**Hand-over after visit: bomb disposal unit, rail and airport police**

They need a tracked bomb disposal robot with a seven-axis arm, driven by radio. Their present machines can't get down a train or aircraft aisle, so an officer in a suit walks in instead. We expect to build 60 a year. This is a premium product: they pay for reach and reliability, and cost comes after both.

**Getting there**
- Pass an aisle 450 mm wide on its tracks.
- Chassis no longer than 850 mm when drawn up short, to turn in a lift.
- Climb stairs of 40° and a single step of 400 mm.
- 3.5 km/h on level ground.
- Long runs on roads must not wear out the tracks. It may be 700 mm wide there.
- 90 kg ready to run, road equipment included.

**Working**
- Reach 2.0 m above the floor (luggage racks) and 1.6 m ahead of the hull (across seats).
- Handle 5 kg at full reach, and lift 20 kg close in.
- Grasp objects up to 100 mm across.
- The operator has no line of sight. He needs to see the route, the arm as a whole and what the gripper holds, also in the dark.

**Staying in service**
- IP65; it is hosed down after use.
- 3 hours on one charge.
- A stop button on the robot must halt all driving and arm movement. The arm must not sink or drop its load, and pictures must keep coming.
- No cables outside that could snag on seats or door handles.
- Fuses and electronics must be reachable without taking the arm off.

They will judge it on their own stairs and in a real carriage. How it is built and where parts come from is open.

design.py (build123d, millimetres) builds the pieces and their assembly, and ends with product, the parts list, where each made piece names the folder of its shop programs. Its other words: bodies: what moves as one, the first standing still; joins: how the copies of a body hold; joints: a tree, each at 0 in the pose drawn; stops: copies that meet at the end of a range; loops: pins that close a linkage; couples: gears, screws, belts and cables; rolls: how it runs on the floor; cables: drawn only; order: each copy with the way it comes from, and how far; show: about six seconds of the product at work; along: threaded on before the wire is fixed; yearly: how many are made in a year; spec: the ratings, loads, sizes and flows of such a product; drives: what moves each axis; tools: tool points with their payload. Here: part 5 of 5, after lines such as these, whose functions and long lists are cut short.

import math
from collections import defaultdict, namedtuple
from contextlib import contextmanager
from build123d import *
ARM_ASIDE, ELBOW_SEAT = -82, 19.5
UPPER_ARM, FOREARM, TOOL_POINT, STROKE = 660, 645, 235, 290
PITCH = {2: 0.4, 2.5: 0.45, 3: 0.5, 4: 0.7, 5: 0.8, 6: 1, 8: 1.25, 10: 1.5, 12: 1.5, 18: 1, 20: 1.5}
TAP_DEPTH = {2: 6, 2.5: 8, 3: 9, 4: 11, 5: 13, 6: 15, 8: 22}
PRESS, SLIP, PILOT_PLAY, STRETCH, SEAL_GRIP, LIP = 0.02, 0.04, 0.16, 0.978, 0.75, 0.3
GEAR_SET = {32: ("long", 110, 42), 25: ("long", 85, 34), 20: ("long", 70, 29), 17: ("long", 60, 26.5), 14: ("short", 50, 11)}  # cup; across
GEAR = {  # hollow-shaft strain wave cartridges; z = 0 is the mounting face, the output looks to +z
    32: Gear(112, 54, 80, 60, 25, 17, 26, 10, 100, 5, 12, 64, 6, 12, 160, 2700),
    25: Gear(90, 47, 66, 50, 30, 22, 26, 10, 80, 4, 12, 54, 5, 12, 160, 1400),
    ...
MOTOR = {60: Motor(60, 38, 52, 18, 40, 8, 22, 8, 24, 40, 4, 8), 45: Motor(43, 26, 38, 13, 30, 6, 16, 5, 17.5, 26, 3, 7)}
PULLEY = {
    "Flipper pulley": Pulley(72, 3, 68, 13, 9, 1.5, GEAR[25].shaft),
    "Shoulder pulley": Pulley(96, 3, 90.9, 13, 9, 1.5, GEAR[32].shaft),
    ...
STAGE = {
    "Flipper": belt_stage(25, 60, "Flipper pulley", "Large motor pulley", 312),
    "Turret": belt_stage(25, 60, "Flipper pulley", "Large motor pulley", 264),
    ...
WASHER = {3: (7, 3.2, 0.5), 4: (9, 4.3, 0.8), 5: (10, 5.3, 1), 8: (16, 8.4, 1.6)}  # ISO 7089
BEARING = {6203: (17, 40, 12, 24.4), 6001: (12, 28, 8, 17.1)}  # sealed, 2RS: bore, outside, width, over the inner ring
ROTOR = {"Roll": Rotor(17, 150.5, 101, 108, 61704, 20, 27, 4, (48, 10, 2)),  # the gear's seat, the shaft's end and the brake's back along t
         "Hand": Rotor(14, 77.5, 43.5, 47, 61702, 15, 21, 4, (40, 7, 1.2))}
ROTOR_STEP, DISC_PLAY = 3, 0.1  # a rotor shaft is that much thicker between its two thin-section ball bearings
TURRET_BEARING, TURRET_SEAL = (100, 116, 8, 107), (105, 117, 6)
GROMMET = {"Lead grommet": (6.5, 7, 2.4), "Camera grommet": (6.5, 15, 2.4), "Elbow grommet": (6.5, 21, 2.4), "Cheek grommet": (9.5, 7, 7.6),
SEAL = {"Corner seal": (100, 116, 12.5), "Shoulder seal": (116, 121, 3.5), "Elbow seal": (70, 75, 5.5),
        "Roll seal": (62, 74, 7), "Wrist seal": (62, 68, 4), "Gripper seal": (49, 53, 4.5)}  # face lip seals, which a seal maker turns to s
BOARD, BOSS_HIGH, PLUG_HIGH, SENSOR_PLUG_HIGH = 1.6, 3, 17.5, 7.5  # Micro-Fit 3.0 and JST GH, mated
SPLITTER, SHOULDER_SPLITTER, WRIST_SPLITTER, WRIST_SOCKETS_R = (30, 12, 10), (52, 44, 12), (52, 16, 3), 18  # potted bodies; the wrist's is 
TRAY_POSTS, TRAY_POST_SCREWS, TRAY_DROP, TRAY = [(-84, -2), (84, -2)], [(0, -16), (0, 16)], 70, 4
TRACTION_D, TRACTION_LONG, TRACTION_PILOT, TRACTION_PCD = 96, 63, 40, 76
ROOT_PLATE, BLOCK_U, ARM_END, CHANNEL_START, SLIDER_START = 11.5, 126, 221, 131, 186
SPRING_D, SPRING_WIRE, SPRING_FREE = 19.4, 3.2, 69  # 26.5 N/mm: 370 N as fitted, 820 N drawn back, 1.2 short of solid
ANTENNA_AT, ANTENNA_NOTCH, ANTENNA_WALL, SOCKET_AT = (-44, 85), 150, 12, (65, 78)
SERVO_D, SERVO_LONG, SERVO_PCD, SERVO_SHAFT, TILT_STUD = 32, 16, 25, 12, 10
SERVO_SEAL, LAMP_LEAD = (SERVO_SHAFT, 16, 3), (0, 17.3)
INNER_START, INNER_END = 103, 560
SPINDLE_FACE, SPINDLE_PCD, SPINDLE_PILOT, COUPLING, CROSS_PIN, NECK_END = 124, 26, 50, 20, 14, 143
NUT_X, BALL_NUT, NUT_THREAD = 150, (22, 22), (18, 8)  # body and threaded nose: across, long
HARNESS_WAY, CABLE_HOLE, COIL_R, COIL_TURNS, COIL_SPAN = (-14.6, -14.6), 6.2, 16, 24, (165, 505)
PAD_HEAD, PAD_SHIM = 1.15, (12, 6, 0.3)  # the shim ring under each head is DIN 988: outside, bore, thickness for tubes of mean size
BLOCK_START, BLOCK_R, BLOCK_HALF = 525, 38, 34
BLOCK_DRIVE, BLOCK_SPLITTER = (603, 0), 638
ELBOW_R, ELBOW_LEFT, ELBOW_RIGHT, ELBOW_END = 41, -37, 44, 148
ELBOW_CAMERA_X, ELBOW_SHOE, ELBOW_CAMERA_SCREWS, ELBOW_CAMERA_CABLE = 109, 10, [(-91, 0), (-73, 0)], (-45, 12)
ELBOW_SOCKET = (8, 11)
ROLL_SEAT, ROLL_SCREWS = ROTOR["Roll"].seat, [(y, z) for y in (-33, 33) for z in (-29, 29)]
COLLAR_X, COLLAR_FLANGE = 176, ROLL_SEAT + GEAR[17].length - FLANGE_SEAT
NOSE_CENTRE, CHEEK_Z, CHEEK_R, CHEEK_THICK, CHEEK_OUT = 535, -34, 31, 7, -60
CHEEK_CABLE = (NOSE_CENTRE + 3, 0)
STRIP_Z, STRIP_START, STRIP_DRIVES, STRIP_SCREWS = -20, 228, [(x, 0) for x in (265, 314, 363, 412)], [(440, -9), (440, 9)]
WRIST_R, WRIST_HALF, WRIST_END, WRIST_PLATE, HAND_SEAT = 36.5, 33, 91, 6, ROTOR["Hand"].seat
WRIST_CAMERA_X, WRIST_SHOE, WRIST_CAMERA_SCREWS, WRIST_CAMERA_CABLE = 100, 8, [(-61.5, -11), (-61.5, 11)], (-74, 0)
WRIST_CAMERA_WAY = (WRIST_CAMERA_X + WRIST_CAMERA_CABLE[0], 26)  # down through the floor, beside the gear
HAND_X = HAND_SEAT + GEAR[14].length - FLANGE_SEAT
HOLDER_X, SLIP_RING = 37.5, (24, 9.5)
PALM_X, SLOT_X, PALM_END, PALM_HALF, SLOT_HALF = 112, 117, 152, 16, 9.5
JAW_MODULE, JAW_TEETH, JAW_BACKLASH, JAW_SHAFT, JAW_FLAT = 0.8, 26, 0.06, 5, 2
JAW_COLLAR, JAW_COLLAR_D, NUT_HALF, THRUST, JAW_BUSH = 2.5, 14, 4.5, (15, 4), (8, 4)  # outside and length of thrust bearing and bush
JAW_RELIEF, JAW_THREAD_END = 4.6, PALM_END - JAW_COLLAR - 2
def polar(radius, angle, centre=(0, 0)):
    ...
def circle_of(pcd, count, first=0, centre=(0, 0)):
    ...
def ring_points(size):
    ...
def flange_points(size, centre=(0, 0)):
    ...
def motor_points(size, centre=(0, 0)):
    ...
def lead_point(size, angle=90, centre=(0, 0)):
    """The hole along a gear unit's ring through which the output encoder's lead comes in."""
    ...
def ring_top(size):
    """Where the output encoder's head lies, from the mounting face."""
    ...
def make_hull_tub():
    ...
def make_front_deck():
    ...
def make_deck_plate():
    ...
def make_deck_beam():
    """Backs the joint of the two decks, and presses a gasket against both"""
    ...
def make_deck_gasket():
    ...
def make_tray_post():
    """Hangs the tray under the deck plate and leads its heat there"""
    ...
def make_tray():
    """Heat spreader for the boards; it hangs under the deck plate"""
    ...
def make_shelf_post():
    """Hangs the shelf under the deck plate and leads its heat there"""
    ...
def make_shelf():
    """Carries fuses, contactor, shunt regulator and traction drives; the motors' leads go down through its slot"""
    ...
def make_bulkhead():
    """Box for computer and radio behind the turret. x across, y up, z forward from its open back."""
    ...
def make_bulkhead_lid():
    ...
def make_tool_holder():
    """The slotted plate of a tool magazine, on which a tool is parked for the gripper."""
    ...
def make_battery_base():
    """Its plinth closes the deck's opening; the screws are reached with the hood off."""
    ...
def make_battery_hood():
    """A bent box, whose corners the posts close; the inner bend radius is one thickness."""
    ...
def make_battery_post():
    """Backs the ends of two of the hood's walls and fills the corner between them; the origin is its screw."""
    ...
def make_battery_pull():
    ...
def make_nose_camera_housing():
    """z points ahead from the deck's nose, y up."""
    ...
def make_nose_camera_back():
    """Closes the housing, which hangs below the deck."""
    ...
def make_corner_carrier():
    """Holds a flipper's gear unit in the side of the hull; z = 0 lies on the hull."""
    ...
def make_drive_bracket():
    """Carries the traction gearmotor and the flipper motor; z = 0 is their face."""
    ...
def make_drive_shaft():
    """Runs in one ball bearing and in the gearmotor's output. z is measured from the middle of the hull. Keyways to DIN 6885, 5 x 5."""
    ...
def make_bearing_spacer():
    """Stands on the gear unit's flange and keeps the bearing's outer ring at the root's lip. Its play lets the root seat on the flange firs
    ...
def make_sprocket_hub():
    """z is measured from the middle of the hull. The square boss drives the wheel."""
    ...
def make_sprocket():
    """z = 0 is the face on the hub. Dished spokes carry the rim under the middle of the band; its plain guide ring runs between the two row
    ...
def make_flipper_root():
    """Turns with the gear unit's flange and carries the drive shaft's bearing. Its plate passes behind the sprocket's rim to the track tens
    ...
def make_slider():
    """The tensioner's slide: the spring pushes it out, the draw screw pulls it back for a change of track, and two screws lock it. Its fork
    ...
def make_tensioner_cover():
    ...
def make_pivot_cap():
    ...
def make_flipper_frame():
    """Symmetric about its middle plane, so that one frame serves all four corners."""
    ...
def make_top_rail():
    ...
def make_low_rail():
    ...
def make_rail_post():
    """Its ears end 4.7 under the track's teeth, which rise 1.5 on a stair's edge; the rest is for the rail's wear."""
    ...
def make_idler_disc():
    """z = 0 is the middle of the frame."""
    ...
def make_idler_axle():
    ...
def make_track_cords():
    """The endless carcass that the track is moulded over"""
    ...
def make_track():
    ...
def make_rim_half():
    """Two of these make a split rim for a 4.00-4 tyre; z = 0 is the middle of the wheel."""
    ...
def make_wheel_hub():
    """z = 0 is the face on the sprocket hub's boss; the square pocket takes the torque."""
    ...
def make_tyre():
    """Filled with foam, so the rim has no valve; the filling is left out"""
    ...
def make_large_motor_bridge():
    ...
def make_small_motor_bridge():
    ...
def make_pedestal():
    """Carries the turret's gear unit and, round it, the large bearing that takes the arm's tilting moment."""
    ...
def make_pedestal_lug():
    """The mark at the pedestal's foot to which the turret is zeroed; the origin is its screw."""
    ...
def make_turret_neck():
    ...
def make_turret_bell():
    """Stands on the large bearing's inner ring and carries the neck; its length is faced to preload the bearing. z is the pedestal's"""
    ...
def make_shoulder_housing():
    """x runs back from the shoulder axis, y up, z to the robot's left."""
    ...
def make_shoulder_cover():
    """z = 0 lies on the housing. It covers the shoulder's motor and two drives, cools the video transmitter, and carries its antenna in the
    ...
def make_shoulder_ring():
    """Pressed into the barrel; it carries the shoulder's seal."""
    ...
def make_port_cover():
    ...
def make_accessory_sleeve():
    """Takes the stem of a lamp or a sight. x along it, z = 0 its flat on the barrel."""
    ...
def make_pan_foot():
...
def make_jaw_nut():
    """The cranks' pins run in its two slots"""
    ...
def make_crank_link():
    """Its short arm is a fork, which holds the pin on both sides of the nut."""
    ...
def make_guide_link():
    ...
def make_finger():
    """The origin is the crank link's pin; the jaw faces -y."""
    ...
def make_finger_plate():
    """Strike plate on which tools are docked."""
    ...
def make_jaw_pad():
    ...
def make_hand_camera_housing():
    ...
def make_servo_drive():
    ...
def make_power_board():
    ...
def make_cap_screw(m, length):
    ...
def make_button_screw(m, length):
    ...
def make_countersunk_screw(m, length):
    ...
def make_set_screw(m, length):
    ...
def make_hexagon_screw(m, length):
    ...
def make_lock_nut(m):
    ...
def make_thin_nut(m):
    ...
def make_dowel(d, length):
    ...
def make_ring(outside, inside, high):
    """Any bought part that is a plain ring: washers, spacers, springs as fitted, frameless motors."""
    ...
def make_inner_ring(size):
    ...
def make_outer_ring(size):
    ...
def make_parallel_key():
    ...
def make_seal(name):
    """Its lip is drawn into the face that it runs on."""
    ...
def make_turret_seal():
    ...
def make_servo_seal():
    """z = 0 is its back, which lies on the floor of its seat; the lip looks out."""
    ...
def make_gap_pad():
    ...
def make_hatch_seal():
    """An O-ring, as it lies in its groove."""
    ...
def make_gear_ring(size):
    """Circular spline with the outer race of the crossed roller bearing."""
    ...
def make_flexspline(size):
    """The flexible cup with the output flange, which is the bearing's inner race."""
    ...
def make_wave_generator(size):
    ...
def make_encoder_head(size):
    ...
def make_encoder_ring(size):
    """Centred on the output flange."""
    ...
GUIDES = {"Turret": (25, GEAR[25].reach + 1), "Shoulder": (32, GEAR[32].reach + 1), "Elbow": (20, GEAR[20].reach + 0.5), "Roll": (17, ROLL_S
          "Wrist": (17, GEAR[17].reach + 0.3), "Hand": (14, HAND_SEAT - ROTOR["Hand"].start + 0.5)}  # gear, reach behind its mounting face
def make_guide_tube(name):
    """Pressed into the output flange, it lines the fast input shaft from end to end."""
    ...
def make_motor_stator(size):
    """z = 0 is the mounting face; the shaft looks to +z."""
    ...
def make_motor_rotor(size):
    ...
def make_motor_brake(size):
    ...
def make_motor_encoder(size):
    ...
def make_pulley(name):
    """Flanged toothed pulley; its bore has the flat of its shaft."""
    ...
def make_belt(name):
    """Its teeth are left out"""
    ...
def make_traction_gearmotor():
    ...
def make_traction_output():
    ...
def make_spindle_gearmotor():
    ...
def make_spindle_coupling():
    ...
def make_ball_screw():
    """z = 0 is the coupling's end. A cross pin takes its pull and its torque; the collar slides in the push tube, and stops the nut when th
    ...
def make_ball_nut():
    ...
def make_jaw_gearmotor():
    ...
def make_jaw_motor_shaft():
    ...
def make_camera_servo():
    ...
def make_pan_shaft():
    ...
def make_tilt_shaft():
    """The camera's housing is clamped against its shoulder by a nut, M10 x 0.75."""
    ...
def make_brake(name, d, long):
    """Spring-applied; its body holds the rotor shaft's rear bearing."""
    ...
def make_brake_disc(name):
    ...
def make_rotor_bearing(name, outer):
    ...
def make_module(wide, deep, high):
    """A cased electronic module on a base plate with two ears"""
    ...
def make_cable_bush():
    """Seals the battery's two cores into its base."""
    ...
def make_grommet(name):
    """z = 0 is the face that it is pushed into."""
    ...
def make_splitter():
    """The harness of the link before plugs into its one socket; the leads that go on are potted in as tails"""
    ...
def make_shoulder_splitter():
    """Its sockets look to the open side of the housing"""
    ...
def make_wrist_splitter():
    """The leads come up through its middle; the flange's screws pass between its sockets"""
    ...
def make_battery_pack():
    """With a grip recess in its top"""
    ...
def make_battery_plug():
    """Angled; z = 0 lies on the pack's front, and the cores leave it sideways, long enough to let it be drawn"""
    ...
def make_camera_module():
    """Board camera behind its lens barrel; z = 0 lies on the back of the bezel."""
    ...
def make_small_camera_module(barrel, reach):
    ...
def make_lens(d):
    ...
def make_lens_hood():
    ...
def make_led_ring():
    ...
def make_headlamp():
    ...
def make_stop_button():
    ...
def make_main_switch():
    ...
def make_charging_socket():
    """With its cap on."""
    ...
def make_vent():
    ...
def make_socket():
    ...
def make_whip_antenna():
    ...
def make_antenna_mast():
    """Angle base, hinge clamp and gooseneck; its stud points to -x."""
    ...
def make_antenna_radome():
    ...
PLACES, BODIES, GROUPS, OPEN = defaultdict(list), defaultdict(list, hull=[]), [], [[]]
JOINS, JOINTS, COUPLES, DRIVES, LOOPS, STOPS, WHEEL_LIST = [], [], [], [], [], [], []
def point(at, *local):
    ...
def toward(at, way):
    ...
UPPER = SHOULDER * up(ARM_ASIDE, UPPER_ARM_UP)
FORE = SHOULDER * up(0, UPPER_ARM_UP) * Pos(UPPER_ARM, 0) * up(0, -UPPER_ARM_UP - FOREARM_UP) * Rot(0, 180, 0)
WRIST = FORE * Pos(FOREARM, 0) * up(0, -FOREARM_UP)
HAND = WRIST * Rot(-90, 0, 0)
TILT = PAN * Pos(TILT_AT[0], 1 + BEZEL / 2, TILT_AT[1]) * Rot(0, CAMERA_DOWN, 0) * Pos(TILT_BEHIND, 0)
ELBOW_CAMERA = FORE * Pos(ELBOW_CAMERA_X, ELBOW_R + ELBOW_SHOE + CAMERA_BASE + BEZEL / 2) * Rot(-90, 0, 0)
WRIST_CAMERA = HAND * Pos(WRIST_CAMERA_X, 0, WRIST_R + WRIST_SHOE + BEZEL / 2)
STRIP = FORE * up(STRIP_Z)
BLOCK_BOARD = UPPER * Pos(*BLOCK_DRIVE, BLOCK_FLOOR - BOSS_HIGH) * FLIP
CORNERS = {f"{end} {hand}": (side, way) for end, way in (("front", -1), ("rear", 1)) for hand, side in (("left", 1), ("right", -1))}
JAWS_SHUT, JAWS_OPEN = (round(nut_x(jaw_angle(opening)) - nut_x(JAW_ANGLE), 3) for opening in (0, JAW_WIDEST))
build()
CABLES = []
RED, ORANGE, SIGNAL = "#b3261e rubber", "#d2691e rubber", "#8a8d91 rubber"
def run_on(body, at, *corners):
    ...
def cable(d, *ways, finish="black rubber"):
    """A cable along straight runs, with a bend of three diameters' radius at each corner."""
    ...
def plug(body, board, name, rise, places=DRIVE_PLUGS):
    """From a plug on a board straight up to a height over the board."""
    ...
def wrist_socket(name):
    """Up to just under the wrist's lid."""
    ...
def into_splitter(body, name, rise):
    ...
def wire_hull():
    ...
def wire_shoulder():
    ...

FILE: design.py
def wire_upper_arm():
    def block(*corners):
        return run_on("telescope", UPPER, *corners)

    def through_elbow(x, y, start, end):
        """From a height in the elbow block along the guide tube to a height in the elbow housing."""
        return block((UPPER_ARM + x, y, start), (UPPER_ARM + x, y, BLOCK_HALF)) + run_on("elbow", UPPER, *[(UPPER_ARM + x, y, -ARM_ASIDE - z) for z in (4, end)])

    (first, last), start, count = COIL_SPAN, math.degrees(math.atan2(*HARNESS_WAY[::-1])), 6 * COIL_TURNS
    helix = [(first + (last - first) * k / count, *polar(COIL_R, start + 360 * COIL_TURNS * k / count)) for k in range(count + 1)]
    climb = (last - first) / (2 * math.pi * COIL_TURNS)
    cable(5, run_on("shoulder", UPPER, (-36.5, -8, 11), (-22, -8, 11), (14, *HARNESS_WAY), (NECK_END + 3, *HARNESS_WAY)), finish=ORANGE)
    lead_in = CABLES.pop()
    cable(5, block((BLOCK_START - 2, *HARNESS_WAY), (INNER_END + 18, *HARNESS_WAY)), into_splitter("telescope", "block", 34), finish=ORANGE)
    wound = [["shoulder", point(UPPER, x, y, z), toward(UPPER, Vector(climb, -z, y).normalized())] for x, y, z in helix[1:-1]]
    CABLES[-1]["through"][:0] = lead_in["through"] + wound
    cable(3, block((BLOCK_SPLITTER - 5, -19, -22)), block((BLOCK_SPLITTER - 12, -11.5, -22)), plug("telescope", BLOCK_BOARD, "in", 29.5)[::-1], finish=ORANGE)
    cable(5, block((BLOCK_SPLITTER - 5, -19, -16)), through_elbow(0, -2, -16, -43), into_splitter("elbow", "elbow", 33), finish=ORANGE)
    cable(3, plug("telescope", BLOCK_BOARD, "motor", 29.5), through_elbow(0, 2.4, -22, -26), run_on("elbow", FORE, (STAGE["Elbow"].centres - MOTOR[45].d / 2, 0, -26)))
    cable(1.5, plug("telescope", BLOCK_BOARD, "sensor", 23.5), through_elbow(3, 1.2, -16, -9), run_on("elbow", FORE, (*lead_point(20), -9), (*lead_point(20), ELBOW_SEAT + ring_top(20))), finish=SIGNAL)


def wire_forearm():
    roll, hand, jaws, wrist = boards = [STRIP * Pos(*at, TRAY + BOSS_HIGH) for at in STRIP_DRIVES]
    body, back, camera_x = "forearm roll", ROLL_SEAT - GEAR[17].wall, ELBOW_CAMERA_X + ELBOW_CAMERA_CABLE[0]
    floor, tails, loop_z, collar = STRIP_Z + TRAY + BOSS_HIGH, (STRIP_START + SPLITTER[1] - 0.5, STRIP_Z + TRAY + SPLITTER[2]), 25, COLLAR_FLANGE + 12
    cheek_x, low, ring_x = CHEEK_CABLE[0], CHEEK_OUT + 4, FOREARM - GEAR[17].ring_pcd / 2

    def elbow(*corners):
        return run_on("elbow", FORE, *corners)

    def forearm(*corners):
        return run_on(body, FORE, *corners)

    def tap(board, name, level):
        return plug(body, board, name, level - floor)

    def service_loop(aside_y, bight):
        """From the collar along one side of the tube, above the boards, and back along the other."""
        return forearm((250, aside_y, loop_z), (bight, aside_y, loop_z), (bight, -aside_y, loop_z), (305, -aside_y, loop_z))

    def through_wrist(x, y, level, name):
        """Through the nose at that level, along the cheek and the wrist's guide tube, to a socket of the wrist's splitter."""
        return (forearm((430, y, level), (cheek_x + x, y, level), (cheek_x + x, y, low), (FOREARM + x, y, low), (FOREARM + x, y, -44))
                + run_on("wrist", FORE, (FOREARM + x, y, -4), (FOREARM + x, y, WRIST_HALF - 2)) + wrist_socket(name)[::-1])

    cable(1.5, elbow((6, -22.2, -6), (6, -14, -6), (6, -14, -36), (*ELBOW_SOCKET, -36), (*ELBOW_SOCKET, ELBOW_LEFT - 11)), finish=SIGNAL)
    cable(2, elbow((26, -22.2, -6), (28, 27, -12), (camera_x, 27, -12)), run_on("elbow", ELBOW_CAMERA, (*ELBOW_CAMERA_CABLE, -8), (-14, 8, -8)), finish=SIGNAL)
    cable(4.5, elbow((31, -29, -6), (48, -29, -16), (77, -29, -14), (89, -1.2, 1.2), (104, -1.2, 1.2)), forearm((collar, -1.2, 1.2), (207, -1.2, 1.2)),
          service_loop(14.5, 392), into_splitter(body, "forearm", loop_z - tails[1]), finish=ORANGE)
    cable(2.5, tap(roll, "motor", loop_z), service_loop(18.2, 396)[::-1], forearm((207, 1.8, -1.8), (collar, 1.8, -1.8)),
          elbow((104, 1.8, -1.8), (91, 1.8, -1.8), (91, -1.3, -31.5), (back - 12, -1.3, -31.5)))
    cable(1, tap(roll, "sensor", loop_z), service_loop(20.3, 398)[::-1], forearm((207, 2.6, 1.2), (collar, 2.6, 1.2)),
          elbow((104, 2.6, 1.2), (94, 2.6, 1.2), (94, 1.2, -31), (back - 4.4, 1.2, -30.8), (back - 1.2, 0, -27), (ROLL_SEAT + ring_top(17), 0, -27)), finish=SIGNAL)
    cable(3, forearm((tails[0], 4, tails[1]), (tails[0], 4, 16)), tap(roll, "in", 16)[::-1], finish=ORANGE)
    for one, following in zip(boards, boards[1:]):
        cable(3, tap(one, "on", 16), tap(following, "in", 16)[::-1], finish=ORANGE)
    cable(3, tap(wrist, "motor", 23), forearm((432, 0, 23), (WRIST_MOTOR_X - 8, 0, 23), (WRIST_MOTOR_X - 8, 0, CHEEK_Z + 45)))
    cable(1.5, tap(wrist, "sensor", 15.5), forearm((436, 0, 15.5), (cheek_x - 2.6, 0, 15.5), (cheek_x - 2.6, 0, -50), (ring_x, 0, -50), (ring_x, 0, CHEEK_Z + ring_top(17))), finish=SIGNAL)
    cable(2.2, tap(hand, "motor", 19), through_wrist(0, -2.4, 19, "motor in"))
    cable(2.2, tap(jaws, "motor", 19), through_wrist(0, 2.4, 19, "jaws in"))
    cable(1.2, tap(hand, "sensor", 16), through_wrist(2.4, 0, 21, "encoder in"), finish=SIGNAL)
    cable(2.5, forearm((tails[0], -4, tails[1]), (tails[0], -4, 19)), through_wrist(0, 0, 19, "signal in"), finish=SIGNAL)  # 12 V, lamp and two video lines


def wire_hand():
    back = HAND_SEAT - GEAR[14].wall

    def wrist(*corners):
        return run_on("wrist", WRIST, *corners)

    cable(1.5, wrist_socket("slip ring"), wrist((27.5, 0, WRIST_HALF - 2), (27.5, 0, 7), (HOLDER_X + 4 - SLIP_RING[1], 0, 7)))
    cable(2, wrist_socket("motor"), wrist((26, -1.4, 26.4), (back - 11, -1.4, 26.4)))
    cable(1, wrist_socket("encoder"), wrist((26, 1.2, 26), (back - 4, 1.2, 25.8), (back - 1, 0, 22.6), (HAND_SEAT + ring_top(14), 0, 22.6)), finish=SIGNAL)
    cable(2, wrist_socket("camera"), wrist((*WRIST_CAMERA_WAY, WRIST_HALF - 2), (*WRIST_CAMERA_WAY, 0)),
          run_on("wrist", WRIST_CAMERA, (*WRIST_CAMERA_CABLE, -14), (-14, 0, -14)), finish=SIGNAL)
    for z, end in ((PALM_HALF + 3.5, (PALM_X + 15, 0, PALM_HALF + 8)), (-17, (PALM_END - 36, 0, -17))):
        near = math.copysign(0.8, z)
        cable(1.2, run_on("gripper roll", HAND, (HOLDER_X + 4, 0, near), (HAND_X + 6.5, 0, near), (HAND_X + 7.5, 0, z), (PALM_X + 3, 0, z), end), finish=SIGNAL)


def wire_lamps():
    """From each LED ring through its bezel and past the camera's board, to the socket on the camera's back."""
    for body, at in (("camera tilt", TILT), ("elbow", ELBOW_CAMERA), ("wrist", WRIST_CAMERA)):
        cable(1.2, run_on(body, at, (3, *LAMP_LEAD), (-20, *LAMP_LEAD), (-20, 0, 8), (-14, 0, 8)), finish=RED)


wire_hull()
wire_shoulder()
wire_upper_arm()
wire_forearm()
wire_hand()
wire_lamps()

# ================================================================ what each piece is
ALLOY, STRONG, SHEET, PROFILE, STAINLESS = "aluminium 6061-T6", "aluminium 7075-T6", "aluminium 5052-H32", "aluminium 6063-T6", "stainless steel 303"
BLUE, BLACK, NICKEL = "#1659a8 paint", "#26282b paint", "#c4b5a9 nickel"
DARK, GREY, SILVER, HARD = "#26282b anodised", "#a39c92 anodised", "#b4b6b8 anodised", "#a39c92 hard anodised"
MADE = {
    ("aluminium A356", BLUE): ["Hull tub"],
    (ALLOY, BLUE): ["Front deck", "Pedestal", "Turret neck", "Shoulder housing"],
    (ALLOY, DARK): ["Corner carrier", "Port cover", "Accessory sleeve", "Wheel hub"],
    (ALLOY, GREY): ["Tensioner cover", "Rim half", "Rail post"],
    (ALLOY, HARD): ["Sprocket", "Idler disc"],
    (STRONG, HARD): ["Flipper root", "Flipper frame", "Slider", "Sprocket hub", "Turret bell"],
    (STRONG, DARK): ["Pivot cap"],
    (ALLOY, NICKEL): ["Deck plate", "Bulkhead", "Bulkhead lid", "Battery base", "Battery pull", "Battery post", "Nose camera housing", "Nose camera back", "Shoulder cover", "Shoulder ring", "Pan foot", "Pan base",
                      "Camera post", "Post lid", "Shoulder camera housing", "Elbow camera housing", "Wrist camera housing", "Camera bezel", "Elbow camera base", "Elbow camera shoe", "Wrist camera shoe",
                      "Arm root lid", "Outer tube", "Inner tube", "Elbow block lid", "Mouth plate", "Elbow cover", "Nose lid", "Cheek cover", "Wrist lid", "Pedestal lug"],
    (STRONG, NICKEL): ["Arm root", "Spindle mount", "Elbow block", "Elbow housing", "Roll nose", "Roll collar", "Forearm nose", "Cheek", "Wrist housing", "Wrist front", "Gripper neck", "Finger"],
    (STRONG, SILVER): ["Gripper body", "Gripper nose", "Gear cover", "Hand camera housing", "Crank link", "Guide link", "Tool holder"],
    (PROFILE, NICKEL): ["Forearm tube"],
    (SHEET, NICKEL): ["Battery hood", "Edge strip"],
    (ALLOY, "aluminium"): ["Tray", "Tray post", "Shelf", "Shelf post", "Deck beam", "Drive bracket", "Bearing spacer", "Large motor bridge", "Small motor bridge", "Head plug", "Push tube", "Screw guard", "Board strip", "Slip ring holder"],
    ("alloy steel 42CrMo4", "nickel"): ["Drive shaft", "Jaw screw"],
    ("alloy steel 42CrMo4", "blackened steel"): ["Jaw gear"],
    ("steel DC01", "#3a3d40 zinc flake"): ["Finger plate"],
    (STAINLESS, "stainless steel"): ["Idler axle", "Roll rotor shaft", "Hand rotor shaft"],
    ("phosphor bronze", "bronze"): ["Jaw nut"],
    ("HDPE", "#2b2d30 plastic"): ["Top rail", "Low rail"],
    ("acetal (POM)", "#d8d4cc plastic"): ["Slide pad", "Guard nose"],
    ("rubber NR", "#55524f rubber"): ["Track"],
    ("rubber NBR", "#23302e rubber"): ["Jaw pad", "Tube wiper", "Deck gasket"],
    ("FR4", "green"): ["Servo drive", "Power board"],
}


def bought(name, grams, material="steel", finish="steel", threads=()):
    return {"bought": name, "grams": grams, "material": material, "finish": finish, **({"threads": list(threads)} if threads else {})}


def taps(m, points, face, depth):
    return [{"male": False, "d": m, "pitch": PITCH[m], "from": [*p, face], "to": [*p, face + depth]} for p in points]


def stud(m, start, end):
    return [{"male": True, "d": m, "pitch": PITCH[m], "from": list(start), "to": list(end)}]


def nut_thread(male, start):
    m, long = NUT_THREAD
    return [{"male": male, "d": m, "pitch": PITCH[m], "from": [0, 0, start], "to": [0, 0, start + long + 2 * (not male)]}]


def bought_pieces():
    dark, pieces = "#1e1f21 plastic", {}
    for size, gear in GEAR.items():
        cup, across, long = GEAR_SET[size]
        name = f"strain wave gear size {size}, {gear.ratio}:1: {cup}-cup component set {across} x {long} and slim crossed roller ring in a hollow-shaft cartridge {gear.d} x {gear.length}, to drawing"
        pieces[f"Gear ring {size}"] = bought(name, round(0.6 * gear.grams), threads=taps(gear.ring_m, ring_points(size), 0, TAP_DEPTH[gear.ring_m]))
        pieces[f"Flexspline {size}"] = bought(name, round(0.25 * gear.grams), threads=taps(gear.out_m, flange_points(size), gear.length, -11))
        pieces[f"Wave generator {size}"] = bought(name, round(0.15 * gear.grams))
        pieces[f"Encoder head {size}"] = bought(f"inductive absolute ring encoder {gear.d - 5} mm, stator, 5 V 0.3 W", round(gear.d / 7), "FR4", "green")
        pieces[f"Encoder ring {size}"] = bought(f"target ring {gear.d - 5} mm for an inductive encoder", round(gear.d / 6), "FR4", "copper")
    for size, rating, grams in ((60, "105 W 0.4 Nm 5 A", (300, 90, 220, 30)), (45, "80 W 0.17 Nm 4 A", (110, 40, 90, 15))):
        name, spec = f"flat brushless servo motor {size} mm 24 V {rating} with spring-applied brake and encoder", MOTOR[size]
        pieces[f"Motor stator {size}"] = bought(name, grams[0], finish=BLACK, threads=taps(spec.m, motor_points(size), 0, -TAP_DEPTH[spec.m]))
        pieces[f"Motor rotor {size}"] = bought(name, grams[1])
        pieces[f"Motor brake {size}"] = bought(name, grams[2], finish="zinc steel")
        pieces[f"Motor encoder {size}"] = bought(name, grams[3], "PC", dark)
    for name, pulley in PULLEY.items():
        pieces[name] = bought(f"timing pulley {pulley.teeth} teeth, pitch {pulley.pitch}, bore {pulley.bore}", round(0.002 * pulley.width * (pulley.d ** 2 - pulley.bore ** 2)) + 1, "aluminium", "aluminium")
    for name, stage in STAGE.items():
        pulley = PULLEY[stage.wheel]
        pieces[name + " belt"] = bought(f"timing belt {stage.length} long, pitch {pulley.pitch}, {pulley.belt} wide", 8, "rubber", "black rubber")
    for name, (size, reach) in GUIDES.items():
        gear = GEAR[size]
        pieces[name + " guide tube"] = bought(f"cable guide tube for a hollow gear of size {size}, {round(gear.length + reach)} long", round(gear.bore * (gear.length + reach + 40) / 80), "stainless steel", "stainless steel")
    for name, (bore, outside, wide) in SEAL.items():
        pieces[name] = bought(f"face lip seal {bore} x {outside} x {wide}, turned to size", round(bore / 12), "rubber NBR", "#1d5f9a rubber" if name == "Corner seal" else "black rubber")
    for name, (hole, length, bore) in GROMMET.items():
        pieces[name] = bought(f"sleeve grommet {bore} x {length} for a hole of {hole}", 1, "rubber EPDM", "black rubber")
    for m in WASHER:
        pieces[f"Washer M{m}"] = {"bought": f"ISO7089 M{m}"}
    for size in BEARING:
        pieces[f"Bearing {size} outer ring"], pieces[f"Bearing {size} inner ring"] = {"bought": f"BEARING {size}"}, {"bought": f"BEARING {size}"}
    for name, rotor in ROTOR.items():
        for ring in ("outer", "inner"):
            pieces[f"{name} bearing {ring} ring"] = bought(f"thin-section ball bearing {rotor.bearing}-2RS {rotor.bore} x {rotor.outside} x {rotor.wide}", round(0.13 * rotor.bore, 1))
    standards = {"Cap": "ISO4762", "Button": "ISO7380", "Countersunk": "ISO10642", "Set": "ISO4026", "Hexagon": "ISO4017"}
    for name in PLACES:
        if " screw M" in name:
            pieces[name] = {"bought": f"{standards[name.split()[0]]} {name.split()[-1]}", "finish": "stainless steel"}
        elif name.startswith("Dowel"):
            d, long = map(int, name.split()[-1].split("x"))
            pieces[name] = bought(f"hardened stainless dowel pin ISO 8734 {d}x{long}", round(0.006 * d * d * long, 1), "stainless steel", "stainless steel")
    traction = "flat outer-rotor servo motor 96 mm 24 V 330 W 0.95 Nm 16 A with a 36:1 gearhead inside its stator, hollow output, brake and encoder"
    spindle = "brushless servo motor 32 mm 24 V 60 W with 14:1 gearhead, thrust bearing, brake and encoder"
    jaw, brake = "brushless servo motor 19 mm 24 V 30 W with 1.3 Nm gearhead and encoder", "spring-applied hollow-shaft brake 24 V 5 W 0.8 Nm with a bearing seat"
    roll, hand = "frameless brushless motor 60 x 13 24 V 50 W 0.4 Nm", "frameless brushless motor 50 x 10 24 V 40 W 0.25 Nm"
    hand_brake, race = "spring-applied hollow-shaft brake 24 V 4 W 0.3 Nm with a bearing seat", "thin-section angular contact ball bearing 100 x 116 x 8"
    ball_screw = "ball screw 12 x 4 with end collar, and a round nut with a threaded nose M18 x 1"
    antenna, thrust = "video antenna 2.4 GHz on a gooseneck", "needle thrust bearing AXK 0515 with two washers AS 0515"
    for axis in ("Pan", "Tilt"):
        name = f"hollow-shaft geared servo 32 mm 12 V 4 W, {axis.lower()} shaft"
        pieces[axis + " servo"] = bought(name, 45, "aluminium", BLACK, taps(2.5, circle_of(SERVO_PCD, 3), 0, -8))
        pieces[axis + " shaft"] = bought(name, 12)
    pieces["Tilt shaft"]["threads"] = [{"male": True, "d": TILT_STUD, "pitch": 0.75, "from": [0, 0, 6], "to": [0, 0, 15.5]}]
    return pieces | {
        "Traction gearmotor": bought(traction, 1500, finish=BLACK, threads=taps(4, circle_of(TRACTION_PCD, 4, 45), 0, -11)),
        "Traction output": bought(traction, 100),
        "Spindle gearmotor": bought(spindle, 400, finish=BLACK, threads=taps(3, circle_of(SPINDLE_PCD, 4, 45), 0, -9)),
        "Spindle coupling": bought(spindle, 35),
        "Ball screw": bought(ball_screw, 270),
        "Ball nut": bought(ball_screw, 50, threads=nut_thread(True, BALL_NUT[1])),
        "Jaw gearmotor": bought(jaw, 60, finish=BLACK, threads=taps(2, [(-7.2, 0), (7.2, 0)], 0, -6)),
        "Jaw motor shaft": bought(jaw, 3),
        "Roll motor stator": bought(roll, 130, finish="copper"), "Roll motor rotor": bought(roll, 40),
        "Hand motor stator": bought(hand, 70, finish="copper"), "Hand motor rotor": bought(hand, 22),
        "Roll brake": bought(brake, 190, finish="zinc steel"), "Roll brake disc": bought(brake, 22),
        "Hand brake": bought(hand_brake, 100, finish="zinc steel"), "Hand brake disc": bought(hand_brake, 10),
        "Turret bearing outer ring": bought(race, 70), "Turret bearing inner ring": bought(race, 55),
        "Turret seal": bought("rotary shaft seal 105 x 117 x 6, turned to size", 10, "rubber NBR", "black rubber"),
        "Servo seal": bought("rotary shaft lip seal 12 x 16 x 3", 0.5, "rubber NBR", "black rubber"),
        "Roll encoder head": bought("magnetic off-axis encoder board 50 mm 5 V 0.2 W", 6, "FR4", "green"),
        "Roll encoder ring": bought("magnetic encoder ring 20 x 34", 8, finish=dark),
        "Hand encoder head": bought("magnetic off-axis encoder board 31 mm 5 V 0.2 W", 2, "FR4", "green"),
        "Hand encoder ring": bought("magnetic encoder ring 15 x 26", 5, finish=dark),
        "Slip ring": bought("flat slip ring 24 x 9.5, 12 ways 2 A", 10, "PC", dark),
        "Tyre": bought("foam-filled tyre 4.00-4 with tractor tread", 1700, "rubber", "#68666a rubber"),
        "Track cords": bought("endless ply of rubberised aramid cord fabric 58 x 1, 1594 long", 110, "rubberised fabric", "#c9a43a rubber"),
        "Tension spring": bought(f"compression spring, chrome silicon wire {SPRING_WIRE}, outside {SPRING_D}, 11.5 coils, ends ground, free length {SPRING_FREE}, 26.5 N/mm, fitted at {SLIDER_START - CHANNEL_START}",
                                 37, "spring steel", "#c8382c paint"),
        "Parallel key": bought("parallel key DIN 6885 A 5 x 5 x 22", 4),
        "Lock nut M4": {"bought": "ISO10511 M4"}, "Lock nut M8": {"bought": "ISO7040 M8"},
        "Thin nut M8": {"bought": "ISO4035 M8"}, "Thin nut M10": {"bought": "ISO4035 M10x0.75"},
        "Thrust cage": bought(thrust, 2), "Thrust washer": bought(thrust, 1),
        "Pad shim": bought("shim ring DIN 988 6 x 12 x 0.3, stainless, thickness picked at assembly", 0.2, "stainless steel", "stainless steel"),
        "Jaw bush": bought("sintered bronze bush ISO 2795 5 x 8 x 4", 1, "bronze", "bronze"),
        "Gap pad": bought("thermal gap pad 22 x 12 x 3.5, 6 W/mK, self-adhesive", 3, "silicone", "#9aa3ad rubber"),
        "Hatch seal": bought("O-ring 305 x 2.5", 6, "rubber NBR", "black rubber"),
        "Cable bush": bought("split sealing grommet for two cores of 6 and a hole of 18", 6, "rubber EPDM", "black rubber"),
        "Splitter": bought("potted harness breakout with one Micro-Fit 3.0 socket of 16 ways and tails, 26 V 8 A", 9, "PA6", dark),
        "Shoulder splitter": bought("potted connector block with Micro-Fit 3.0 sockets of 16, 6 and 6 ways and five 2 mm sockets, 26 V 8 A", 48, "PA6", dark),
        "Wrist splitter": bought("potted connector ring with eight 2 mm sockets, 26 V 3 A", 12, "PA6", dark),
        "Battery pack": bought("lithium-ion battery 26 V 40 Ah with protection board, 125 A fuse and thermistor", 6400, "ABS", dark),
        "Battery plug": bought("keyed, sealed, angled battery plug 120 A", 35, "PA6", dark),
        "Computer": bought("embedded computer 12 V 10 W with CAN, two switch outputs and tilt sensor", 180, "aluminium", BLACK),
        "Radio": bought("data radio 433 MHz 12 V 5 W", 160, "aluminium", "aluminium"),
        "Video transmitter": bought("video transmitter 2.4 GHz 12 V 6 W with a six-way video switch on CAN", 90, "aluminium", "aluminium"),
        "Contactor": bought("sealed DC contactor 120 A, coil 24 V 4 W", 130, "PA6", dark),
        "Fuse block": bought("fuse block 150 A with minus bar and four bolt-down fuses: 50, 50, 40 and 10 A", 110, "PA6", dark),
        "Shunt regulator": bought("shunt regulator 32 V 30 A with braking resistor, 300 J", 120, "aluminium", "aluminium"),
        "Traction drive": bought("two-axis servo drive 24 V 2 x 25 A with CAN, logic supply, stop input and brake outputs", 150, "aluminium", BLACK),
        "Camera module": bought("colour camera 12 V 1.5 W with sealed lens barrel, and a socket that passes the lamp line on", 45, "aluminium", BLACK),
        "Camera lens": bought("front lens 17 mm", 1, "glass", "#2c2a33 plastic"),
        "LED ring": bought("LED ring lamp 40 mm 12 V 1.5 W, potted, with a two-core lead from its back", 5, "PC", "#e6e4de plastic"),
        "Nose camera": bought("wide-angle camera 12 V 1 W with sealed barrel 22 mm", 20, "aluminium", BLACK),
        "Nose lens": bought("front lens 14 mm", 1, "glass", "#2c2a33 plastic"),
        "Hand camera": bought("miniature camera 12 V 1 W with sealed barrel 14 mm", 12, "aluminium", BLACK),
        "Hand lens": bought("front lens 6 mm", 0.1, "glass", "#2c2a33 plastic"),
        "Lens hood": bought("lens hood 22 mm", 8, "aluminium", "#6d7074 paint"),
        "Headlamp": bought("sealed LED lamp M20 12 V 2 W", 25, "stainless steel", "stainless steel", stud(20, (0, 0, 0), (0, 0, -14))),
        "Stop button": bought("latching emergency stop button M20, normally closed, 24 V 3 A", 45, "PA6", "#d9351f plastic", stud(20, (0, 0, 0), (0, 0, -14))),
        "Charging socket": bought("sealed charging socket M20 with cap, 30 V 10 A", 30, "brass", BLACK, stud(20, (0, 0, 0), (0, 0, -14))),
        "Main switch": bought("sealed latching main switch M20, 24 V 5 A", 35, "stainless steel", "stainless steel", stud(20, (0, 0, 0), (0, 0, -14))),
        "Vent": bought("membrane vent M12", 6, "stainless steel", "stainless steel", stud(12, (0, 0, 0), (0, 0, -8))),
        "Socket": bought("sealed accessory socket M8, 12 V 1 A", 4, "brass", BLACK, stud(8, (0, 0, 0), (0, 0, -8))),
        "Whip antenna": bought("whip antenna 433 MHz with M8 base", 60, finish="#3a3d40 paint", threads=stud(8, (0, 0, 0), (0, 0, -12))),
        "Antenna mast": bought(antenna, 170, "stainless steel", "stainless steel", stud(8, (0, 0, 0), (-ANTENNA_WALL, 0, 0))),
        "Antenna radome": bought(antenna, 40, "ABS", "#ece7dc plastic"),
    }


PIECES = {name: {"folder": name.lower().replace(" ", "_"), "material": material, "finish": finish} for (material, finish), names in MADE.items() for name in names} | bought_pieces()
PIECES["Jaw screw"]["threads"] = stud(6, (0, 0, SLOT_X + 0.1), (0, 0, JAW_THREAD_END))
PIECES["Push tube"]["threads"] = nut_thread(False, NUT_X + BALL_NUT[1])
PIECES["Jaw nut"]["threads"] = [{"male": False, "d": 6, "pitch": 1, "from": [-6, 0, 0], "to": [6, 0, 0]}]


def copies(name, piece):
    return [place * piece for place in PLACES[name]]


def flippers(lift):
    """All four flippers raised by that angle."""
    return {name + " flipper": side * end * lift for name, (side, end) in CORNERS.items()}


def depth(joint):
    """How many joints lie between a joint and the hull."""
    return 0 if joint["on"] == "hull" else 1 + depth(next(j for j in JOINTS if j["moves"] == joint["on"]))


if __name__ == "__main__":
    assembly = Compound(children=[
        *copies("Hull tub", make_hull_tub()),  # Hull tub
        *copies("Corner carrier", make_corner_carrier()),  # Corner carrier
        *copies("Drive bracket", make_drive_bracket()),  # Drive bracket
        *copies("Deck plate", make_deck_plate()),  # Deck plate
        *copies("Deck beam", make_deck_beam()),  # Deck beam
        *copies("Deck gasket", make_deck_gasket()),  # Deck gasket
        *copies("Tray post", make_tray_post()),  # Tray post
        *copies("Bulkhead", make_bulkhead()),  # Bulkhead
        *copies("Bulkhead lid", make_bulkhead_lid()),  # Bulkhead lid
        *copies("Tray", make_tray()),  # Tray
        *copies("Shelf", make_shelf()),  # Shelf
        *copies("Shelf post", make_shelf_post()),  # Shelf post
        *copies("Servo drive", make_servo_drive()),  # Servo drive
        *copies("Power board", make_power_board()),  # Power board
        *copies("Battery base", make_battery_base()),  # Battery base
        *copies("Battery post", make_battery_post()),  # Battery post
        *copies("Battery hood", make_battery_hood()),  # Battery hood
        *copies("Battery pull", make_battery_pull()),  # Battery pull
        *copies("Front deck", make_front_deck()),  # Front deck
        *copies("Pedestal", make_pedestal()),  # Pedestal
        *copies("Pedestal lug", make_pedestal_lug()),  # Pedestal lug
        *copies("Turret neck", make_turret_neck()),  # Turret neck
        *copies("Turret bell", make_turret_bell()),  # Turret bell
        *copies("Shoulder housing", make_shoulder_housing()),  # Shoulder housing
        *copies("Large motor bridge", make_large_motor_bridge()),  # Large motor bridge
        *copies("Nose camera housing", make_nose_camera_housing()),  # Nose camera housing
        *copies("Nose camera back", make_nose_camera_back()),  # Nose camera back
        *copies("Flipper root", make_flipper_root()),  # Flipper root
        *copies("Drive shaft", make_drive_shaft()),  # Drive shaft
        *copies("Bearing spacer", make_bearing_spacer()),  # Bearing spacer
        *copies("Flipper frame", make_flipper_frame()),  # Flipper frame
        *copies("Slider", make_slider()),  # Slider
        *copies("Pivot cap", make_pivot_cap()),  # Pivot cap
        *copies("Rail post", make_rail_post()),  # Rail post
        *copies("Low rail", make_low_rail()),  # Low rail
        *copies("Top rail", make_top_rail()),  # Top rail
        *copies("Idler axle", make_idler_axle()),  # Idler axle
        *copies("Idler disc", make_idler_disc()),  # Idler disc
        *copies("Tensioner cover", make_tensioner_cover()),  # Tensioner cover
        *copies("Sprocket hub", make_sprocket_hub()),  # Sprocket hub
        *copies("Sprocket", make_sprocket()),  # Sprocket
        *copies("Track", make_track()),  # Track
        *copies("Shoulder ring", make_shoulder_ring()),  # Shoulder ring
        *copies("Port cover", make_port_cover()),  # Port cover
        *copies("Accessory sleeve", make_accessory_sleeve()),  # Accessory sleeve
        *copies("Arm root", make_arm_root()),  # Arm root
        *copies("Spindle mount", make_spindle_mount()),  # Spindle mount
        *copies("Push tube", make_push_tube()),  # Push tube
        *copies("Screw guard", make_screw_guard()),  # Screw guard
        *copies("Guard nose", make_guard_nose()),  # Guard nose
        *copies("Inner tube", make_inner_tube()),  # Inner tube
        *copies("Pad shim", make_ring(*PAD_SHIM)),  # Pad shim
        *copies("Slide pad", make_slide_pad()),  # Slide pad
        *copies("Outer tube", make_outer_tube()),  # Outer tube
        *copies("Edge strip", make_edge_strip()),  # Edge strip
        *copies("Tube wiper", make_tube_wiper()),  # Tube wiper
        *copies("Arm root lid", make_arm_root_lid()),  # Arm root lid
        *copies("Head plug", make_head_plug()),  # Head plug
        *copies("Elbow housing", make_elbow_housing()),  # Elbow housing
        *copies("Small motor bridge", make_small_motor_bridge()),  # Small motor bridge
        *copies("Elbow cover", make_elbow_cover()),  # Elbow cover
        *copies("Roll nose", make_roll_nose()),  # Roll nose
        *copies("Roll rotor shaft", make_roll_rotor_shaft()),  # Roll rotor shaft
        *copies("Elbow camera shoe", make_elbow_camera_shoe()),  # Elbow camera shoe
        *copies("Elbow camera housing", make_elbow_camera_housing()),  # Elbow camera housing
        *copies("Elbow camera base", make_elbow_camera_base()),  # Elbow camera base
        *copies("Camera bezel", make_camera_bezel()),  # Camera bezel
        *copies("Roll collar", make_roll_collar()),  # Roll collar
        *copies("Forearm tube", make_forearm_tube()),  # Forearm tube
        *copies("Forearm nose", make_forearm_nose()),  # Forearm nose
        *copies("Board strip", make_board_strip()),  # Board strip
        *copies("Cheek", make_cheek()),  # Cheek
        *copies("Cheek cover", make_cheek_cover()),  # Cheek cover
        *copies("Nose lid", make_nose_lid()),  # Nose lid
        *copies("Wrist housing", make_wrist_housing()),  # Wrist housing
        *copies("Wrist lid", make_wrist_lid()),  # Wrist lid
        *copies("Wrist front", make_wrist_front()),  # Wrist front
        *copies("Hand rotor shaft", make_hand_rotor_shaft()),  # Hand rotor shaft
        *copies("Slip ring holder", make_slip_ring_holder()),  # Slip ring holder
        *copies("Wrist camera shoe", make_wrist_camera_shoe()),  # Wrist camera shoe
        *copies("Wrist camera housing", make_wrist_camera_housing()),  # Wrist camera housing
        *copies("Gripper neck", make_gripper_neck()),  # Gripper neck
        *copies("Gripper body", make_gripper_body()),  # Gripper body
        *copies("Jaw screw", make_jaw_screw()),  # Jaw screw
        *copies("Jaw nut", make_jaw_nut()),  # Jaw nut
        *copies("Crank link", make_crank_link()),  # Crank link
        *copies("Guide link", make_guide_link()),  # Guide link
        *copies("Finger", make_finger()),  # Finger
        *copies("Jaw pad", make_jaw_pad()),  # Jaw pad
        *copies("Finger plate", make_finger_plate()),  # Finger plate
        *copies("Gripper nose", make_gripper_nose()),  # Gripper nose
        *copies("Jaw gear", make_jaw_gear()),  # Jaw gear
        *copies("Gear cover", make_gear_cover()),  # Gear cover
        *copies("Hand camera housing", make_hand_camera_housing()),  # Hand camera housing
        *copies("Elbow block", make_elbow_block()),  # Elbow block
        *copies("Mouth plate", make_mouth_plate()),  # Mouth plate

        *copies("Elbow block lid", make_elbow_block_lid()),  # Elbow block lid
        *copies("Pan foot", make_pan_foot()),  # Pan foot
        *copies("Pan base", make_pan_base()),  # Pan base
        *copies("Camera post", make_camera_post()),  # Camera post
        *copies("Post lid", make_post_lid()),  # Post lid
        *copies("Shoulder camera housing", make_shoulder_camera_housing()),  # Shoulder camera housing
        *copies("Shoulder cover", make_shoulder_cover()),  # Shoulder cover
        *copies("Tool holder", make_tool_holder()),  # Tool holder
        *copies("Wheel hub", make_wheel_hub()),  # Wheel hub
        *copies("Rim half", make_rim_half()),  # Rim half
        *copies("Lead grommet", make_grommet("Lead grommet")),  # Lead grommet
        *copies("Headlamp", make_headlamp()),  # Headlamp
        *copies("Stop button", make_stop_button()),  # Stop button
        *copies("Main switch", make_main_switch()),  # Main switch
        *copies("Charging socket", make_charging_socket()),  # Charging socket
        *copies("Vent", make_vent()),  # Vent
        *copies("Gear ring 25", make_gear_ring(25)),  # Gear ring 25
        *copies("Flexspline 25", make_flexspline(25)),  # Flexspline 25
        *copies("Wave generator 25", make_wave_generator(25)),  # Wave generator 25
        *copies("Encoder head 25", make_encoder_head(25)),  # Encoder head 25
        *copies("Flipper pulley", make_pulley("Flipper pulley")),  # Flipper pulley
        *copies("Traction gearmotor", make_traction_gearmotor()),  # Traction gearmotor
        *copies("Traction output", make_traction_output()),  # Traction output
        *copies("Motor stator 60", make_motor_stator(60)),  # Motor stator 60
        *copies("Motor rotor 60", make_motor_rotor(60)),  # Motor rotor 60
        *copies("Motor brake 60", make_motor_brake(60)),  # Motor brake 60
        *copies("Motor encoder 60", make_motor_encoder(60)),  # Motor encoder 60
        *copies("Large motor pulley", make_pulley("Large motor pulley")),  # Large motor pulley
        *copies("Flipper belt", make_belt("Flipper")),  # Flipper belt
        *copies("Corner seal", make_seal("Corner seal")),  # Corner seal
        *copies("Computer", make_module(62, 90, 20)),  # Computer
        *copies("Radio", make_module(62, 70, 18)),  # Radio
        *copies("Deck grommet", make_grommet("Deck grommet")),  # Deck grommet
        *copies("Traction drive", make_module(62, 52, 24)),  # Traction drive
        *copies("Contactor", make_module(56, 36, 30)),  # Contactor
        *copies("Fuse block", make_module(62, 50, 26)),  # Fuse block
        *copies("Shunt regulator", make_module(62, 40, 20)),  # Shunt regulator
        *copies("Video transmitter", make_module(62, 40, 18)),  # Video transmitter
        *copies("Gap pad", make_gap_pad()),  # Gap pad
        *copies("Cable bush", make_cable_bush()),  # Cable bush
        *copies("Hatch seal", make_hatch_seal()),  # Hatch seal
        *copies("Battery pack", make_battery_pack()),  # Battery pack
        *copies("Battery plug", make_battery_plug()),  # Battery plug
        *copies("Whip antenna", make_whip_antenna()),  # Whip antenna
        *copies("Thin nut M8", make_thin_nut(8)),  # Thin nut M8
        *copies("Turret bearing outer ring", make_ring(TURRET_BEARING[1] - PRESS, TURRET_BEARING[3] + 0.1, TURRET_BEARING[2])),  # Turret bearing outer ring
        *copies("Turret bearing inner ring", make_ring(TURRET_BEARING[3], TURRET_BEARING[0], TURRET_BEARING[2])),  # Turret bearing inner ring
        *copies("Turret guide tube", make_guide_tube("Turret")),  # Turret guide tube
        *copies("Shoulder guide tube", make_guide_tube("Shoulder")),  # Shoulder guide tube
        *copies("Elbow guide tube", make_guide_tube("Elbow")),  # Elbow guide tube
        *copies("Roll guide tube", make_guide_tube("Roll")),  # Roll guide tube
        *copies("Wrist guide tube", make_guide_tube("Wrist")),  # Wrist guide tube
        *copies("Hand guide tube", make_guide_tube("Hand")),  # Hand guide tube
        *copies("Turret seal", make_turret_seal()),  # Turret seal
        *copies("Servo seal", make_servo_seal()),  # Servo seal
        *copies("Encoder ring 25", make_encoder_ring(25)),  # Encoder ring 25
        *copies("Washer M4", make_ring(*WASHER[4])),  # Washer M4
        *copies("Turret belt", make_belt("Turret")),  # Turret belt
        *copies("Nose camera", make_small_camera_module(22, 10)),  # Nose camera
        *copies("Nose lens", make_lens(14)),  # Nose lens
        *copies("Bearing 6203 outer ring", make_outer_ring(6203)),  # Bearing 6203 outer ring
        *copies("Bearing 6203 inner ring", make_inner_ring(6203)),  # Bearing 6203 inner ring
        *copies("Parallel key", make_parallel_key()),  # Parallel key
        *copies("Tension spring", make_ring(SPRING_D, SPRING_D - 2 * SPRING_WIRE, SLIDER_START - CHANNEL_START)),  # Tension spring
        *copies("Lock nut M8", make_lock_nut(8)),  # Lock nut M8
        *copies("Lock nut M4", make_lock_nut(4)),  # Lock nut M4
        *copies("Bearing 6001 outer ring", make_outer_ring(6001)),  # Bearing 6001 outer ring
        *copies("Bearing 6001 inner ring", make_inner_ring(6001)),  # Bearing 6001 inner ring
        *copies("Washer M5", make_ring(*WASHER[5])),  # Washer M5
        *copies("Shoulder seal", make_seal("Shoulder seal")),  # Shoulder seal
        *copies("Gear ring 32", make_gear_ring(32)),  # Gear ring 32
        *copies("Flexspline 32", make_flexspline(32)),  # Flexspline 32
        *copies("Wave generator 32", make_wave_generator(32)),  # Wave generator 32
        *copies("Encoder head 32", make_encoder_head(32)),  # Encoder head 32
        *copies("Shoulder pulley", make_pulley("Shoulder pulley")),  # Shoulder pulley
        *copies("Shoulder belt", make_belt("Shoulder")),  # Shoulder belt
        *copies("Splitter", make_splitter()),  # Splitter
        *copies("Wrist splitter", make_wrist_splitter()),  # Wrist splitter
        *copies("Shoulder splitter", make_shoulder_splitter()),  # Shoulder splitter
        *copies("Encoder ring 32", make_encoder_ring(32)),  # Encoder ring 32
        *copies("Spindle gearmotor", make_spindle_gearmotor()),  # Spindle gearmotor
        *copies("Spindle coupling", make_spindle_coupling()),  # Spindle coupling
        *copies("Ball screw", make_ball_screw()),  # Ball screw
        *copies("Ball nut", make_ball_nut()),  # Ball nut
        *copies("Gear ring 20", make_gear_ring(20)),  # Gear ring 20
        *copies("Flexspline 20", make_flexspline(20)),  # Flexspline 20
        *copies("Wave generator 20", make_wave_generator(20)),  # Wave generator 20
        *copies("Encoder head 20", make_encoder_head(20)),  # Encoder head 20
        *copies("Elbow seal", make_seal("Elbow seal")),  # Elbow seal
        *copies("Elbow pulley", make_pulley("Elbow pulley")),  # Elbow pulley
        *copies("Motor stator 45", make_motor_stator(45)),  # Motor stator 45
        *copies("Motor rotor 45", make_motor_rotor(45)),  # Motor rotor 45
        *copies("Motor brake 45", make_motor_brake(45)),  # Motor brake 45
        *copies("Motor encoder 45", make_motor_encoder(45)),  # Motor encoder 45
        *copies("Small motor pulley", make_pulley("Small motor pulley")),  # Small motor pulley
        *copies("Washer M3", make_ring(*WASHER[3])),  # Washer M3
        *copies("Elbow belt", make_belt("Elbow")),  # Elbow belt
        *copies("Socket", make_socket()),  # Socket
        *copies("Gear ring 17", make_gear_ring(17)),  # Gear ring 17
        *copies("Flexspline 17", make_flexspline(17)),  # Flexspline 17
        *copies("Wave generator 17", make_wave_generator(17)),  # Wave generator 17
        *copies("Encoder head 17", make_encoder_head(17)),  # Encoder head 17
        *copies("Roll motor rotor", make_ring(32, ROTOR["Roll"].bore + ROTOR_STEP + SLIP, 13)),  # Roll motor rotor
        *copies("Roll motor stator", make_ring(59.98, 33, 13)),  # Roll motor stator
        *copies("Roll brake", make_brake("Roll", 60, 15)),  # Roll brake
        *copies("Roll brake disc", make_brake_disc("Roll")),  # Roll brake disc
        *copies("Roll bearing outer ring", make_rotor_bearing("Roll", True)),  # Roll bearing outer ring
        *copies("Roll bearing inner ring", make_rotor_bearing("Roll", False)),  # Roll bearing inner ring
        *copies("Roll encoder head", make_ring(50, 24, BOARD)),  # Roll encoder head
        *copies("Roll encoder ring", make_ring(34, ROTOR["Roll"].bore + PRESS, 3)),  # Roll encoder ring
        *copies("Roll seal", make_seal("Roll seal")),  # Roll seal
        *copies("Camera grommet", make_grommet("Camera grommet")),  # Camera grommet
        *copies("Elbow grommet", make_grommet("Elbow grommet")),  # Elbow grommet
        *copies("Camera module", make_camera_module()),  # Camera module
        *copies("Camera lens", make_lens(17)),  # Camera lens
        *copies("LED ring", make_led_ring()),  # LED ring
        *copies("Encoder ring 17", make_encoder_ring(17)),  # Encoder ring 17
        *copies("Cheek grommet", make_grommet("Cheek grommet")),  # Cheek grommet
        *copies("Wrist seal", make_seal("Wrist seal")),  # Wrist seal
        *copies("Wrist pulley", make_pulley("Wrist pulley")),  # Wrist pulley
        *copies("Wrist belt", make_belt("Wrist")),  # Wrist belt
        *copies("Gear ring 14", make_gear_ring(14)),  # Gear ring 14
        *copies("Flexspline 14", make_flexspline(14)),  # Flexspline 14
        *copies("Wave generator 14", make_wave_generator(14)),  # Wave generator 14
        *copies("Encoder head 14", make_encoder_head(14)),  # Encoder head 14
        *copies("Hand motor rotor", make_ring(27, ROTOR["Hand"].bore + ROTOR_STEP + SLIP, 9.5)),  # Hand motor rotor
        *copies("Hand encoder ring", make_ring(26, ROTOR["Hand"].bore + PRESS, 2.5)),  # Hand encoder ring
        *copies("Hand motor stator", make_ring(49.98, 28, 10)),  # Hand motor stator
        *copies("Hand brake", make_brake("Hand", 50, 10)),  # Hand brake
        *copies("Hand brake disc", make_brake_disc("Hand")),  # Hand brake disc
        *copies("Hand bearing outer ring", make_rotor_bearing("Hand", True)),  # Hand bearing outer ring
        *copies("Hand bearing inner ring", make_rotor_bearing("Hand", False)),  # Hand bearing inner ring
        *copies("Hand encoder head", make_ring(31, 13, 1.2)),  # Hand encoder head
        *copies("Slip ring", make_ring(SLIP_RING[0], 2, SLIP_RING[1])),  # Slip ring
        *copies("Gripper seal", make_seal("Gripper seal")),  # Gripper seal
        *copies("Encoder ring 14", make_encoder_ring(14)),  # Encoder ring 14
        *copies("Dowel 4x18", make_dowel(4, 18)),  # Dowel 4x18
        *copies("Dowel 4x32", make_dowel(4, 32)),  # Dowel 4x32
        *copies("Dowel 4x24", make_dowel(4, 24)),  # Dowel 4x24
        *copies("Dowel 3x16", make_dowel(3, 16)),  # Dowel 3x16
        *copies("Dowel 5x12", make_dowel(5, 12)),  # Dowel 5x12
        *copies("Dowel 5x36", make_dowel(5, 36)),  # Dowel 5x36
        *copies("Dowel 6x18", make_dowel(6, 18)),  # Dowel 6x18
        *copies("Jaw bush", make_ring(JAW_BUSH[0], JAW_SHAFT + PRESS, JAW_BUSH[1])),  # Jaw bush
        *copies("Thrust cage", make_ring(THRUST[0], JAW_SHAFT + 0.1, THRUST[1] - 1)),  # Thrust cage
        *copies("Thrust washer", make_ring(THRUST[0], JAW_SHAFT, 1)),  # Thrust washer
        *copies("Jaw gearmotor", make_jaw_gearmotor()),  # Jaw gearmotor
        *copies("Jaw motor shaft", make_jaw_motor_shaft()),  # Jaw motor shaft
        *copies("Hand camera", make_small_camera_module(14, 12)),  # Hand camera
        *copies("Lens hood", make_lens_hood()),  # Lens hood
        *copies("Hand lens", make_lens(6)),  # Hand lens
        *copies("Encoder ring 20", make_encoder_ring(20)),  # Encoder ring 20
        *copies("Pan servo", make_camera_servo()),  # Pan servo
        *copies("Pan shaft", make_pan_shaft()),  # Pan shaft
        *copies("Tilt servo", make_camera_servo()),  # Tilt servo
        *copies("Tilt shaft", make_tilt_shaft()),  # Tilt shaft
        *copies("Thin nut M10", make_thin_nut(10)),  # Thin nut M10
        *copies("Antenna mast", make_antenna_mast()),  # Antenna mast
        *copies("Antenna radome", make_antenna_radome()),  # Antenna radome
        *copies("Tyre", make_tyre()),  # Tyre
        *copies("Track cords", make_track_cords()),  # Track cords
        *copies("Washer M8", make_ring(*WASHER[8])),  # Washer M8
        *copies("Button screw M2.5x4", make_button_screw(2.5, 4)),  # Button screw M2.5x4
        *copies("Button screw M2.5x5", make_button_screw(2.5, 5)),  # Button screw M2.5x5
        *copies("Button screw M2.5x6", make_button_screw(2.5, 6)),  # Button screw M2.5x6
        *copies("Button screw M2.5x8", make_button_screw(2.5, 8)),  # Button screw M2.5x8
        *copies("Button screw M3x8", make_button_screw(3, 8)),  # Button screw M3x8
        *copies("Button screw M3x10", make_button_screw(3, 10)),  # Button screw M3x10
        *copies("Button screw M3x22", make_button_screw(3, 22)),  # Button screw M3x22
        *copies("Button screw M4x14", make_button_screw(4, 14)),  # Button screw M4x14
        *copies("Button screw M4x18", make_button_screw(4, 18)),  # Button screw M4x18
        *copies("Button screw M5x8", make_button_screw(5, 8)),  # Button screw M5x8
        *copies("Button screw M5x12", make_button_screw(5, 12)),  # Button screw M5x12
        *copies("Button screw M5x16", make_button_screw(5, 16)),  # Button screw M5x16
        *copies("Button screw M6x16", make_button_screw(6, 16)),  # Button screw M6x16
        *copies("Cap screw M2x5", make_cap_screw(2, 5)),  # Cap screw M2x5
        *copies("Cap screw M2x8", make_cap_screw(2, 8)),  # Cap screw M2x8
        *copies("Cap screw M2x20", make_cap_screw(2, 20)),  # Cap screw M2x20
        *copies("Cap screw M2.5x6", make_cap_screw(2.5, 6)),  # Cap screw M2.5x6
        *copies("Cap screw M2.5x8", make_cap_screw(2.5, 8)),  # Cap screw M2.5x8
        *copies("Cap screw M2.5x12", make_cap_screw(2.5, 12)),  # Cap screw M2.5x12
        *copies("Cap screw M2.5x25", make_cap_screw(2.5, 25)),  # Cap screw M2.5x25
        *copies("Cap screw M3x6", make_cap_screw(3, 6)),  # Cap screw M3x6
        *copies("Cap screw M3x8", make_cap_screw(3, 8)),  # Cap screw M3x8
        *copies("Cap screw M3x10", make_cap_screw(3, 10)),  # Cap screw M3x10
        *copies("Cap screw M3x12", make_cap_screw(3, 12)),  # Cap screw M3x12
        *copies("Cap screw M3x16", make_cap_screw(3, 16)),  # Cap screw M3x16
        *copies("Cap screw M3x25", make_cap_screw(3, 25)),  # Cap screw M3x25
        *copies("Cap screw M3x30", make_cap_screw(3, 30)),  # Cap screw M3x30
        *copies("Cap screw M4x10", make_cap_screw(4, 10)),  # Cap screw M4x10
        *copies("Cap screw M4x12", make_cap_screw(4, 12)),  # Cap screw M4x12
        *copies("Cap screw M4x14", make_cap_screw(4, 14)),  # Cap screw M4x14
        *copies("Cap screw M4x20", make_cap_screw(4, 20)),  # Cap screw M4x20
        *copies("Cap screw M4x22", make_cap_screw(4, 22)),  # Cap screw M4x22
        *copies("Cap screw M4x35", make_cap_screw(4, 35)),  # Cap screw M4x35
        *copies("Cap screw M5x14", make_cap_screw(5, 14)),  # Cap screw M5x14
        *copies("Cap screw M5x16", make_cap_screw(5, 16)),  # Cap screw M5x16
        *copies("Cap screw M5x18", make_cap_screw(5, 18)),  # Cap screw M5x18
        *copies("Cap screw M5x20", make_cap_screw(5, 20)),  # Cap screw M5x20
        *copies("Cap screw M6x14", make_cap_screw(6, 14)),  # Cap screw M6x14
        *copies("Cap screw M8x35", make_cap_screw(8, 35)),  # Cap screw M8x35
        *copies("Countersunk screw M4x10", make_countersunk_screw(4, 10)),  # Countersunk screw M4x10
        *copies("Countersunk screw M4x14", make_countersunk_screw(4, 14)),  # Countersunk screw M4x14
        *copies("Countersunk screw M8x40", make_countersunk_screw(8, 40)),  # Countersunk screw M8x40
        *copies("Hexagon screw M5x65", make_hexagon_screw(5, 65)),  # Hexagon screw M5x65
        *copies("Set screw M3x5", make_set_screw(3, 5)),  # Set screw M3x5
        *copies("Set screw M4x12", make_set_screw(4, 12)),  # Set screw M4x12
        *copies("Set screw M5x12", make_set_screw(5, 12)),  # Set screw M5x12
        *copies("Set screw M6x6", make_set_screw(6, 6)),  # Set screw M6x6
        *copies("Set screw M8x12", make_set_screw(8, 12)),  # Set screw M8x12
    ])

product = {
    "name": "Tracked bomb disposal robot with a seven-axis arm",
    "yearly": 60,
    "pieces": PIECES,
    "bodies": dict(BODIES),
    "joins": JOINS,
    "joints": sorted(JOINTS, key=depth),
    "stops": STOPS,
    "loops": LOOPS,
    "couples": COUPLES,
    "drives": DRIVES,
    "tools": [{"on": "Gripper body-1", "at": point(HAND, TOOL_POINT, 0, 0), "payload_kg": 5}],
    "rolls": {"along": [0, -1, 0], "wheels": WHEEL_LIST},
    "cables": CABLES,
    "order": GROUPS + OPEN[0],
    "show": [
        {"move": {"roll": 350, "camera pan": 40, "camera tilt": -25}, "seconds": 1},
        {"move": {**flippers(-10), "turret": -25, "shoulder": -105, "elbow": -10, "wrist": 55, "jaws": JAWS_OPEN, "camera pan": 0}, "seconds": 1.5},
        {"move": {"telescope": 220, "shoulder": -125, "elbow": -35, "wrist": 50}, "seconds": 1},
        {"move": {"jaws": JAWS_SHUT / 2}, "seconds": 0.5},
        {"move": {"turret": 25, "shoulder": -70, "elbow": -60, "forearm roll": 60, "gripper roll": 90, "camera tilt": 0}, "seconds": 1.2},
        {"move": {**flippers(0), "roll": 0, "turret": 0, "shoulder": 0, "telescope": 0, "elbow": 0, "forearm roll": 0, "wrist": 0, "gripper roll": 0}, "seconds": 1.5},
    ],
    "spec": {"grams": 90000, "volts": 26, "ip": 65, "run_hours": 3,
             "loads": [{"on": f"Finger-{k}", "newtons": 98, "way": [0, 0, -1]} for k in (1, 2)]},  # 20 kg, the most that it lifts close in
}
